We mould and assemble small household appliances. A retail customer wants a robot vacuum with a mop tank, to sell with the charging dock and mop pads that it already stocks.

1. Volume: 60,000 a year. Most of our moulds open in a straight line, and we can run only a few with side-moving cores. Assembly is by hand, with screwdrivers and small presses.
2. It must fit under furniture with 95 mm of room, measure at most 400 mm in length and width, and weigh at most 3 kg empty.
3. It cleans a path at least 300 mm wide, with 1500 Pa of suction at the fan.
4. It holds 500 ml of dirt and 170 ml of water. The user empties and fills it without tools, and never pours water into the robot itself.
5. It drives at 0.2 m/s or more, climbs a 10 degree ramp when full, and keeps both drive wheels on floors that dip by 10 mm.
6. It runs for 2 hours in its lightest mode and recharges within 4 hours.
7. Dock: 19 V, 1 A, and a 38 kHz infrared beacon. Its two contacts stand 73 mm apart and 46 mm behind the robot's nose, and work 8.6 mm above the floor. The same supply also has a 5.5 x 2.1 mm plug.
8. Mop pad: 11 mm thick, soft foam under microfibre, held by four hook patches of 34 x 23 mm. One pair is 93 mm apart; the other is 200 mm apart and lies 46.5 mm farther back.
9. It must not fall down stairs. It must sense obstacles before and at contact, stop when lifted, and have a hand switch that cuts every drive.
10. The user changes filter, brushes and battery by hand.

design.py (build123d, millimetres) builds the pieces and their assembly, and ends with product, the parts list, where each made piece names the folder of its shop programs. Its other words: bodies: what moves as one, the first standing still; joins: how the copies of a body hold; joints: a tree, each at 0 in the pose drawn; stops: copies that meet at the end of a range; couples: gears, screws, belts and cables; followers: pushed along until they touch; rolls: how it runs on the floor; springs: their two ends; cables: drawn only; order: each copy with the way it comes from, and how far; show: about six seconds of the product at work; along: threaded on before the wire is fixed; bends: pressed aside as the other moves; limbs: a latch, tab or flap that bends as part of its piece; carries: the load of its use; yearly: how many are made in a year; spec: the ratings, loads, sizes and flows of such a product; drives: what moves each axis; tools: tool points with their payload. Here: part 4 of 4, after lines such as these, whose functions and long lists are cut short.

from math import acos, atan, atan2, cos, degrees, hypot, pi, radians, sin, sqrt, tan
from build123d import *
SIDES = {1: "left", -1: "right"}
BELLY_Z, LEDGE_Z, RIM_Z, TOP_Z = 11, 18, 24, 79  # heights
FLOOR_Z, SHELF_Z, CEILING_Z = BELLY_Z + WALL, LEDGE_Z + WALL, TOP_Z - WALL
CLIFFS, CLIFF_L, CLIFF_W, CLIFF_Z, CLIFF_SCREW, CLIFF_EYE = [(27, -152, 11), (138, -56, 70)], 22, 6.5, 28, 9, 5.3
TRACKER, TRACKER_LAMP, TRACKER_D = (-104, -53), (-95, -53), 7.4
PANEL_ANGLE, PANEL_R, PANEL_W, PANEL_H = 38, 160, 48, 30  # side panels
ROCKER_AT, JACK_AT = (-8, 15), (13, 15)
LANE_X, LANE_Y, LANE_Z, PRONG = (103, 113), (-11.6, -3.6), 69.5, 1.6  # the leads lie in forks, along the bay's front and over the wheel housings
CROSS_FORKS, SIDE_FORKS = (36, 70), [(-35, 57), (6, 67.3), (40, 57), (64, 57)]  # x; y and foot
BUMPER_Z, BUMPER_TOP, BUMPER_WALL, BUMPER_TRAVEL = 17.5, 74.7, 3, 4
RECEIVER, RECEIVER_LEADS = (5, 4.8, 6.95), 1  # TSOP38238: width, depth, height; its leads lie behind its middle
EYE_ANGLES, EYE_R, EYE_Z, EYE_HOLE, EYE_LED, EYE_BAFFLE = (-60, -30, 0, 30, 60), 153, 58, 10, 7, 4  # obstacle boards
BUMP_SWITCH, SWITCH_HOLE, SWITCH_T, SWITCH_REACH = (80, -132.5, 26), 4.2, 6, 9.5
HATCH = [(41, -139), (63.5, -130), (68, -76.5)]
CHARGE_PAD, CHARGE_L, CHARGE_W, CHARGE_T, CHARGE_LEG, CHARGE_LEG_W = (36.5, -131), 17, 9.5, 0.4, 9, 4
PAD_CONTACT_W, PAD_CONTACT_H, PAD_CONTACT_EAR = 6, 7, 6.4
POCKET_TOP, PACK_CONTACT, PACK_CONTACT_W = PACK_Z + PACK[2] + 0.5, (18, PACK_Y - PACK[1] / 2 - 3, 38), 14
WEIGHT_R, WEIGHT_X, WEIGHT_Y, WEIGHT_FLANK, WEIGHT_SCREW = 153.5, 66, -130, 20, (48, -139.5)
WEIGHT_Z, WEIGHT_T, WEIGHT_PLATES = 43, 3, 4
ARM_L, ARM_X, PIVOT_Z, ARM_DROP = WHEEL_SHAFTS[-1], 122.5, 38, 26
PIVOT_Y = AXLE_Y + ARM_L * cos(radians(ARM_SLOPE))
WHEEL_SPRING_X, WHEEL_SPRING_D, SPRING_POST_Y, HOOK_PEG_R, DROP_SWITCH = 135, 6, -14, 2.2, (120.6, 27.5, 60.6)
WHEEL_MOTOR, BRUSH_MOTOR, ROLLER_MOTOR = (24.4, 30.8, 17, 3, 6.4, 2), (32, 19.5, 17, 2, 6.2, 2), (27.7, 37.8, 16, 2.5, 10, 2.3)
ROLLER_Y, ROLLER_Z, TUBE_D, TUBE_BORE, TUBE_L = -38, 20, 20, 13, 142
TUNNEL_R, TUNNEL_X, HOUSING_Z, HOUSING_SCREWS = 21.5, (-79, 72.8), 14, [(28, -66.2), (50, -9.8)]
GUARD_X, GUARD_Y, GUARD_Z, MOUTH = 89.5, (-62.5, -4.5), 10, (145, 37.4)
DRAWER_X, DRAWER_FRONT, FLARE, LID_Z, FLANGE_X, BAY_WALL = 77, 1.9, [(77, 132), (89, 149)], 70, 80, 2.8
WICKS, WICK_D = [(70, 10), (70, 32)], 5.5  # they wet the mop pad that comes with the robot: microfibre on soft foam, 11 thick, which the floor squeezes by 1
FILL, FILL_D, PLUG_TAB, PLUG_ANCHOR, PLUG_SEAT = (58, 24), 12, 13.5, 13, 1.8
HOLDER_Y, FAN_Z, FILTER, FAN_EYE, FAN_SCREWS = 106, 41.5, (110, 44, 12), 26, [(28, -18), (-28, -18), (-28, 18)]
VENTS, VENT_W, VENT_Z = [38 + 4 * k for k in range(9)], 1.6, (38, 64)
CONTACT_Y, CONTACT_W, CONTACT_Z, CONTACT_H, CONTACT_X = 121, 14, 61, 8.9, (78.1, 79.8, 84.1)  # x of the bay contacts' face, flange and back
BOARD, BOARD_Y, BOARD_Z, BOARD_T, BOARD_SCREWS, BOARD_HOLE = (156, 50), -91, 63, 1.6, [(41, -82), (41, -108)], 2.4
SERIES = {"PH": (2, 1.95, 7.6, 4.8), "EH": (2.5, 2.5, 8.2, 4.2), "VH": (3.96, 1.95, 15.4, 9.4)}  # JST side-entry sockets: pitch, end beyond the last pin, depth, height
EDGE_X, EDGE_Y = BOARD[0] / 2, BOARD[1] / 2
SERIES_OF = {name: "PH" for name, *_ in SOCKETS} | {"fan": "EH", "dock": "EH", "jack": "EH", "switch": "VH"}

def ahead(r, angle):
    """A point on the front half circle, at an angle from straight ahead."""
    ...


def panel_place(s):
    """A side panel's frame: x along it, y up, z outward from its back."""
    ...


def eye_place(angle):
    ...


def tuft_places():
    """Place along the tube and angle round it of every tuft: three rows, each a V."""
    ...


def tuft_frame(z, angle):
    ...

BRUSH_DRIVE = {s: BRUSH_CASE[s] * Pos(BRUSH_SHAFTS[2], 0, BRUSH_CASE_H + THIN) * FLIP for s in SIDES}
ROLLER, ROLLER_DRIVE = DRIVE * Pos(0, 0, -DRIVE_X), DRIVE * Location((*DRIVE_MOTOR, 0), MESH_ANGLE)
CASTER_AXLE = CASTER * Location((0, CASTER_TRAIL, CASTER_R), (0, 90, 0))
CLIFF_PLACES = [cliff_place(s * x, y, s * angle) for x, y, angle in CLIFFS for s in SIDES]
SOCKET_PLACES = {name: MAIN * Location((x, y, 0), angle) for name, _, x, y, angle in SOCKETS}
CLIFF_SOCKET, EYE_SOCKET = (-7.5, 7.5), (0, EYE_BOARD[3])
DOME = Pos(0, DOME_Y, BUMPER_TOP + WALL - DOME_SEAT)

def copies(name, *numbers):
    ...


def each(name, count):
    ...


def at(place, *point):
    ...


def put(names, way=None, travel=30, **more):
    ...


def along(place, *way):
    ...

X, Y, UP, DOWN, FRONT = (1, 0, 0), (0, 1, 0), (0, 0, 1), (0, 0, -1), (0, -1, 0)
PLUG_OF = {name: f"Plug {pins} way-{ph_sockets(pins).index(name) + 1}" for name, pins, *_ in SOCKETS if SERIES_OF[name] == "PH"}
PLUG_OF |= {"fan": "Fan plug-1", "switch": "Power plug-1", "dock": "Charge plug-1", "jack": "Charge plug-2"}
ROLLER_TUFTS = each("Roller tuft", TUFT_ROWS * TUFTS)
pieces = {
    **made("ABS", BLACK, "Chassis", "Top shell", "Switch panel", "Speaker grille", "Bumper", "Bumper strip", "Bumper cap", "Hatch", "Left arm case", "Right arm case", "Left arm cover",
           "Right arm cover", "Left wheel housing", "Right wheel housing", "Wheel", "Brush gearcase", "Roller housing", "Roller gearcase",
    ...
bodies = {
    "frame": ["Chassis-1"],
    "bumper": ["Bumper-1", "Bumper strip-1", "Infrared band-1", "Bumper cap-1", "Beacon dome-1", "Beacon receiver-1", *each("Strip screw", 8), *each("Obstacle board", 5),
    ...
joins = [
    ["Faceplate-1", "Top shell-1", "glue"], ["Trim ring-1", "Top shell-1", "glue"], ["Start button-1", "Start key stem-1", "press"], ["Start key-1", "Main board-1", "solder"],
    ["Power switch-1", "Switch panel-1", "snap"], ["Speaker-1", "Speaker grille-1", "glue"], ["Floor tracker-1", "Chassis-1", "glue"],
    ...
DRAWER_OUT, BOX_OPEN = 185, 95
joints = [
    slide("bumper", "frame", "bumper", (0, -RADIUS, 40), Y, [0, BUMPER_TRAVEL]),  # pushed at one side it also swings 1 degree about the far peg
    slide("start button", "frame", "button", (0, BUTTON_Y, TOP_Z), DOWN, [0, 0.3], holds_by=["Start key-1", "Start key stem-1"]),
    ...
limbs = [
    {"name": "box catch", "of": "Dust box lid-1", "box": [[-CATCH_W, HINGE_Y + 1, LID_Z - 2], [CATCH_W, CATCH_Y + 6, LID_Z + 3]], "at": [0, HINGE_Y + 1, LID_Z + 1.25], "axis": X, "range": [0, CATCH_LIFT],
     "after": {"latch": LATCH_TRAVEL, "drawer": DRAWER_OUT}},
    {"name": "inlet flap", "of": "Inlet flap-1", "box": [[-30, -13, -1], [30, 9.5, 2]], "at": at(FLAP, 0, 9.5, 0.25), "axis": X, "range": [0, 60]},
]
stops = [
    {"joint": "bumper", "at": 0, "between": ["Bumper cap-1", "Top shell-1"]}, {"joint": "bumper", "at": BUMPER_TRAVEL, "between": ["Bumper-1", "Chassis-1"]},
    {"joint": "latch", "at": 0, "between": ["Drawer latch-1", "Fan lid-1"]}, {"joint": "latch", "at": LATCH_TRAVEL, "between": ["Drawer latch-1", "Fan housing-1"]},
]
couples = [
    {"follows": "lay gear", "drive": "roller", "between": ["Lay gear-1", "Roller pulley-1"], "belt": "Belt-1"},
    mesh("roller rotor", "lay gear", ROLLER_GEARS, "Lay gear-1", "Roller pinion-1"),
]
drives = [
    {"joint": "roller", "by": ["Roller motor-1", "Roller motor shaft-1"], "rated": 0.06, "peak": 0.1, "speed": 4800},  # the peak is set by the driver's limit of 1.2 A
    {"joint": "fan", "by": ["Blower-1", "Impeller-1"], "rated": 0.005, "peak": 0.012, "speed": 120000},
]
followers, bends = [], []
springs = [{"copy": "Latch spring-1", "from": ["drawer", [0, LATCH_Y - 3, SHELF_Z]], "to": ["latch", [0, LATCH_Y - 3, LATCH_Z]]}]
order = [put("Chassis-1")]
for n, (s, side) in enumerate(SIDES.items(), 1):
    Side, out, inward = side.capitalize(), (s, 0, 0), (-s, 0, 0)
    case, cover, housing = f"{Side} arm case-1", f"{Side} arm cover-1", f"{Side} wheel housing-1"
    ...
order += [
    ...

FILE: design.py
    {"group": "main board", "steps": [put("Main board-1"), put(list(PLUG_OF.values()), UP, 10), put(["Start key-1", "Start key stem-1"], UP, 10), put("Start button-1", UP, 12)]},
    put("@main board", UP, 20), put(each("Board screw", 4), UP, 25),
    {"group": "switch panel", "steps": [put("Switch panel-1"), put(["Power switch-1", "Charging jack-1"], along(panel_place(1), 0, 0, 1), 25), put("Jack nut-1", along(panel_place(1), 0, 0, -1), 20)]},
    {"group": "speaker", "steps": [put("Speaker grille-1"), put("Speaker-1", along(panel_place(-1), 0, 0, -1), 10)]},
    put("@switch panel", UP, 60), put("@speaker", UP, 60), put(each("Bumper spring", 2), FRONT, 30),
    {"group": "bumper", "steps": [
        put("Bumper-1"), put("Infrared band-1", UP, 30), put("Bumper cap-1", UP, 25), put("Beacon receiver-1", UP, 10), put("Beacon dome-1", UP, 10),
        *[step for n, angle in enumerate(EYE_ANGLES, 1) for step in (
            {"group": f"obstacle board {n}", "steps": [put(f"Obstacle board-{n}"), put(f"Obstacle plug-{n}", UP, 10)]},
            put(f"@obstacle board {n}", path=[[0, 0, -4], along(eye_place(angle), 0, 40, 0)]))],
        put(each("Obstacle screw", 5), DOWN, 15)]},
    put("@bumper", UP, 70), put("Bumper strip-1", DOWN, 20), put(each("Strip screw", 8), DOWN, 20),
    {"group": "dust box", "steps": [
        put("Dust box-1"), put("Dust box lid-1", UP, 45), put("Inlet flap-1", Y, 85), put([*each("Fill plug", 2), *each("Vent valve", 2)], UP, 10), put([*each("Wick", 4), *copies("Hook pad", 3, 4)], DOWN, 10),
        put("Inlet gasket-1", FRONT, 10)]},
    {"group": "fan", "steps": [
        put("Filter holder-1"), put("Holder gasket-1", Y, 12), put("Fan gasket-1", Y, 12), put(["Blower-1", "Impeller-1"], Y, 15), put(each("Fan screw", 3), Y, 30), put("HEPA filter-1", FRONT, 20), put("Sponge filter-1", FRONT, 10)]},
    {"group": "drawer", "steps": [
        put("Fan housing-1"), put("@fan", UP, 65), put(["Drawer contacts-1", "Latch spring-1"], UP, 55), put("Drawer latch-1", UP, 35), put("Fan lid-1", UP, 20), put(each("Drawer screw", 4), DOWN, 60),
        put("Box gasket-1", FRONT, 15), put("@dust box", FRONT, 35), put("Hinge pin-1", X, 20), put("Hinge pin-2", (-1, 0, 0), 20)]},
    put("@drawer", Y, DRAWER_OUT),  # it can as well go in last, when its latch ducks under the shell
    put("Top shell-1", UP, 65), put(each("Shell screw", 12), DOWN, 70), put("Faceplate-1", UP, 10), put("Trim ring-1", UP, 10),
    put("Battery-1", DOWN, 65),
    {"group": "caster", "steps": [put("Caster holder-1"), put("Caster roller-1", DOWN, 25), put("Caster axle-1", along(CASTER_AXLE, 0, 0, 1), 40)]},
    {"group": "hatch", "steps": [put("Hatch-1"), put(each("Charging pad", 2), DOWN, 12), put("@caster", DOWN, 30), put("Caster stem-1", UP, 20)]},
    put("@hatch", turn={"at": [0, HATCH[2][1], BELLY_Z + 0.5], "axis": X, "angle": 20}, path=[[0, -1, 0], [0, 0, -35]]),
    {"group": "roller cap", "steps": [put("Roller cap-1"), put("Cap bush-1", X, 10)]},
    {"group": "roller", "steps": [
        put("Roller tube-1"), *[put(name, along(ROLLER * tuft_frame(*place), 0, 0, 1), 6) for name, place in zip(ROLLER_TUFTS, tuft_places())],
        put("Drive end-1", X, 10), put("Idle end-1", (-1, 0, 0), 10), put("Roller pin-1", (-1, 0, 0), 10), put("@roller cap", (-1, 0, 0), 10)]},
    put("@roller", path=[[-5, 0, 0], [0, 0, -45]]),
    {"group": "guard", "steps": [put("Guard-1"), put("Scraper-1", DOWN, 10)]},
    put("@guard", turn={"at": [0, GUARD_Y[1], BELLY_Z + 0.5], "axis": X, "angle": 20}, path=[[0, -0.8, 0], [0, 0, -25]]),
    put("@left brush", DOWN, 25), put("@right brush", DOWN, 25), put(copies("Hook pad", 1, 2), DOWN, 15),
]


def lead(d, colour, start, *points, end="frame", body="frame"):
    """A cable from a plug through corners, each rounded to 3.3 diameters where there is room; its last run is on the body end."""
    points = [Vector(p) for p in (start, *points)]
    runs = [b - a for a, b in zip(points, points[1:])]
    spot = lambda on, p, run: [on, [round(v, 2) for v in p], [round(v, 3) for v in run.normalized()]]
    through = [spot(body, points[0], runs[0])]
    for corner, into, out_of in zip(points[1:], runs, runs[1:]):
        back = 3.3 * d * tan(radians(into.get_angle(out_of)) / 2)
        through += [spot(body, corner - into.normalized() * back, into), spot(body, corner + out_of.normalized() * back, out_of)]
    if end != body:
        through = through[:-3] + [spot(end, Vector(through[-1][1]), runs[-1])]
    return {"d": d, "finish": f"{colour} rubber", "through": [*through, spot(end, points[-1], runs[-1])]}


def loom(d, colour, *points, **bodies):
    """Two leads side by side; the black one is the way back."""
    points = [Vector(p) for p in points]
    apart = [Vector(1, 1, 1) * (0.36 * d) for _ in points]
    for end, before in ((0, 1), (-1, -2)):
        run = (points[end] - points[before]).normalized()
        apart[end] -= run * apart[end].dot(run)
    return [lead(d, shade, *(p + shift * s for p, shift in zip(points, apart)), **bodies) for s, shade in zip(SIDES, (colour, "black"))]


def plug_at(name, reach=0, shift=0):
    """Where a lead leaves its plug on the main board, or a point so far in front of it."""
    return at(SOCKET_PLACES[name], shift, -2 - reach, SERIES[SERIES_OF[name]][3] / 2)


def from_plug(name, reach, shift=0):
    return plug_at(name, 0, shift), plug_at(name, reach, shift)


def down_to(point, height):
    return (*point[:2], height), point


# Supply rails
#   Charge input: dock pads or side jack, 19 V 1 A, each through a diode to a CN3704 charger. By itself, rocker on or off, it holds 0.9 A and 16.8 V +-1%,
#   ends the charge and watches the pack's thermistor; the controller only reads its state.
#   Battery: 14.4 V, 1.9 A at full work, over spring contacts, 4 A fuse, two pins a pole. The rocker switch lies in this rail, on a 10 A plug, and cuts every drive.
#   With every motor stalled the choppers draw 3.4 A from it.
#   Logic: 3.3 V 1 A from a step-down converter behind the rocker switch, over a strip of plane.
# Loads and inputs, each on the plug of its name
#   wheel: DRV8870 bridge limited to 0.85 A; the same six wires carry the Hall encoder.   drop, bump: switch inputs.
#   roller: DRV8870 bridge limited to 1.2 A.   brush (0.4 A at stall): low-side transistor with a diode and a current shunt.
#   fan: 14.4 V 1.1 A behind a 1.5 A resettable fuse, speed and tachometer each behind a resistor and a Zener diode, over the wiping contacts to the blower's own driver.
#   cliff, bumper: pulsed emitters and analogue inputs; the bumper plug also carries the beacon receiver.
#   tracker: serial floor sensor.   speaker: transistor output.   The start key sits on the board and stops the run.
LOW_Z, HIGH_Z, UNDER_Z, GAP_Y = LANE_Z + 1.7, LANE_Z + 5, WEIGHT_Z - 1.3, WEIGHT_Y + 3  # two layers in the forks; under and behind the counterweight
LANE, CROSS_Y, LANE_END = LANE_X[0], sum(LANE_Y) / 2, SIDE_FORKS[-1][0]
SWITCH_PANEL, SPEAKER_PANEL = panel_place(1), panel_place(-1)
ROLLER_TABS = [at(ROLLER_DRIVE, u * (ROLLER_MOTOR[0] / 2 - 3), 0, -ROLLER_MOTOR[1] - 2) for u in SIDES]


def through_forks(name, across_lane, along_lane, z, end, shift=0, s=1):
    """From a plug on the board's rear edge to the bay's front, out to the wheel housing and back along it."""
    x, y = s * (LANE + along_lane), CROSS_Y + across_lane
    start = plug_at(name, 0, shift)
    return start, (start[0], -48, start[2]), (start[0], y, z), (x, y, z), (x, LANE_END + end, z)


cables = [
    *loom(1.8, "red", *from_plug("battery", 10), (PACK_CONTACT[0], GAP_Y - 1, PACK_CONTACT[2] + 4.5), (PACK_CONTACT[0], PACK_CONTACT[1] - 3, PACK_CONTACT[2] + 4.5)),
    lead(1.2, "black", *from_plug("dock", 9, 1), (-17, -125, 35), (26, -125, 35), *down_to((*CHARGE_PAD, FLOOR_Z + PAD_CONTACT_H), 33)),
    lead(1.2, "red", *from_plug("dock", 7, -1), (-19, -125, 35), *down_to((-CHARGE_PAD[0], CHARGE_PAD[1], FLOOR_Z + PAD_CONTACT_H), 33)),
    *[lead(1.2, colour, plug_at("roller", 0, u), (22 - u, tab[1] + 0.4, 67), (31, *tab[1:]), tab) for u, colour, tab in zip(SIDES, ("red", "black"), ROLLER_TABS)],
    *[lead(1.8, "red", *through_forks("switch", -1.8 + u, 6 - u, LOW_Z, 5, 2 * u),
           *down_to(at(SWITCH_PANEL, ROCKER_AT[0] + 3.5 * u, ROCKER_AT[1], -26), 66), at(SWITCH_PANEL, ROCKER_AT[0] + 3.5 * u, ROCKER_AT[1], -16.1)) for u in SIDES],
    *loom(1.2, "red", *through_forks("jack", 2.2, 1.6, HIGH_Z, 8), *down_to(at(SWITCH_PANEL, *JACK_AT, -21), HIGH_Z), at(SWITCH_PANEL, *JACK_AT, -11)),
    *loom(1.4, "yellow", *through_forks("fan", -1.5, 4.6, HIGH_Z, 36), (LANE, CONTACT_Y, 65.5), (CONTACT_X[2], CONTACT_Y, 65.5)),
    *loom(1.4, "yellow", (DRAWER_X - 3.4, CONTACT_Y, 65.5), (56, CONTACT_Y, 65.5), (42, 135, FAN_Z), (15, 135, FAN_Z), body="drawer", end="drawer"),
    *loom(1, "white", *through_forks("speaker", 0, 6, LOW_Z, 8, s=-1), *down_to(at(SPEAKER_PANEL, 0, PANEL_H / 2, -18), 66), at(SPEAKER_PANEL, 0, PANEL_H / 2, -6)),
    *loom(1.6, "blue", *from_plug("tracker", 11), *down_to((TRACKER[0] + 4, TRACKER[1], HOUSING_Z + 8), 56)),
    *loom(0.9, "green", *from_plug("bumper", 8, 1), (2, -140, 71), *down_to(at(DOME, 0, RECEIVER_LEADS, -4), 68), end="bumper"),
    *loom(1.2, "orange", *from_plug("bumper", 6, -1), (-9, -133, 62), (0, -143, 62), at(eye_place(0), 0, EYE_SOCKET[1] + 2, 4), end="bumper"),
]
for n, (s, side) in enumerate(SIDES.items(), 1):
    switch_x, switch_y, switch_z = DROP_SWITCH
    cliff_plugs = [at(CLIFF_PLACES[k], *CLIFF_SOCKET, CLIFF_Z + BOARD_T + 8) for k in (n - 1, n + 1)]
    encoder_x = s * (ARM_X - WHEEL_MOTOR[1] - 2.6)
    outer_tab, inner_tab = (at(BRUSH_DRIVE[s], u * (3 - BRUSH_MOTOR[0] / 2), 0, -BRUSH_MOTOR[1] - 1.2) for u in SIDES)
    cables += [
        *loom(1.8, "blue", *from_plug(f"{side} wheel", LANE - EDGE_X), (s * (LANE + 2), -50, LOW_Z), (s * (LANE + 2), PIVOT_Y, LOW_Z), (encoder_x, PIVOT_Y + 12, LOW_Z),
              (encoder_x, PIVOT_Y + 10, 58), (encoder_x, PIVOT_Y + 3.8, PIVOT_Z + 10.3), end=f"{side} arm"),
        *[lead(1, colour, *from_plug(f"{side} drop", 26 + u, u), (s * (LANE + 8 + 0.6 * u), -65, HIGH_Z), (s * (LANE + 8 + 0.6 * u), 11, HIGH_Z),
               *down_to((s * (switch_x + 2 * u), switch_y - 6, switch_z + 3.3), HIGH_Z)) for u, colour in ((1, "green"), (-1, "black"))],
        *loom(1.4, "orange", *from_plug(f"{side} side cliff", 18), *down_to(cliff_plugs[1], 54)),
        *loom(1.2, "orange", *from_plug(f"{side} front cliff", 9), (s * 30, GAP_Y, UNDER_Z), *down_to(cliff_plugs[0], UNDER_Z)),
        lead(1.2, "red", *from_plug(f"{side} brush", 7.5, 2 * s), (s * 86, -118, outer_tab[2]), (s * 86, *outer_tab[1:]), outer_tab),
        lead(1.2, "black", *from_plug(f"{side} brush", 9.5, -2 * s), (s * 62, -127, inner_tab[2]), (s * 61, -112, inner_tab[2]), inner_tab),
        *[lead(1, colour, *from_plug(f"{side} bump", 5, -s * u), (s * (64 - u), -123, 52), *down_to((s * (BUMP_SWITCH[0] - 2 * u), BUMP_SWITCH[1] + 6, BUMP_SWITCH[2] + 3.3), 44 - u))
          for u, colour in ((1, "white"), (-1, "black"))],
        *loom(1.2, "orange", *from_plug("bumper", 22, 4 * s), (*ahead(138, s * 17), 64), (*ahead(137, s * 30), 62), at(eye_place(s * 30), 0, EYE_SOCKET[1] + 2, 4), end="bumper"),
        *loom(1.2, "orange", *from_plug("bumper", 16, 8 * s), (*ahead(135, s * 21), 72), (*ahead(135, s * 33), 72), (*ahead(137, s * 47), 70), (*ahead(137, s * 60), 62),
              at(eye_place(s * 60), 0, EYE_SOCKET[1] + 2, 4), end="bumper"),
    ]


def cleaning(turn):
    return {"left brush": -turn, "right brush": turn, "roller": 2 * turn, "fan": 5 * turn}


PAYLOAD = 0.27  # kg: 170 ml of water and 500 ml of dust. With it the caster stays down up to 3.7 m/s2, or on a slope of 20 degrees
product = {
    "name": "Robot vacuum with mop tank",
    "yearly": 60000,
    "pieces": pieces, "bodies": bodies, "joins": joins, "joints": joints, "limbs": limbs, "stops": stops, "couples": couples, "followers": followers, "drives": drives,
    "bends": bends, "springs": springs, "cables": cables, "order": order,
    "tools": [{"on": "Dust box-1", "at": [0, 35, 40], "payload_kg": PAYLOAD}],
    "carries": [{"on": ["Dust box-1"], "newtons": round(9.81 * PAYLOAD, 1)}],
    "rolls": {"along": FRONT, "wheels": [["left wheel", "Tyre-1"], ["right wheel", "Tyre-2"], ["caster roller", "Caster roller-1"]]},
    "show": [
        {"move": {"roll": 500, **cleaning(900)}, "seconds": 2.5, "steady": True},
        {"move": {"bumper": BUMPER_TRAVEL}, "seconds": 0.3},
        {"move": {"bumper": 0, "roll": 300, "caster swivel": 180, **cleaning(1260)}, "seconds": 1.2},
        {"move": {"roll": 650, "caster swivel": 360, **cleaning(1980)}, "seconds": 2},
    ],
    "spec": {
        "size": [None, None, 85], "volts": 14.4, "watts": 28, "run_hours": 2,  # 28 W at full suction; the two hours are at 16 W, in the lightest mode
        "grams": 2600,
        "flows": [
            {"of": "air", "bar": 0.015, "in": [0, ROLLER_Y - 16, HOUSING_Z + 4], "out": [VENTS[2], 162, 55], "open": {"inlet flap": 60}},
            *[{"of": "water", "bar": 0.005, "in": [s * FILL[0], FILL[1], LID_Z - 8], "out": [s * WICKS[0][0], WICKS[0][1], FLOOR_Z + 5], "bore": 4} for s in SIDES],
        ],
    },
}
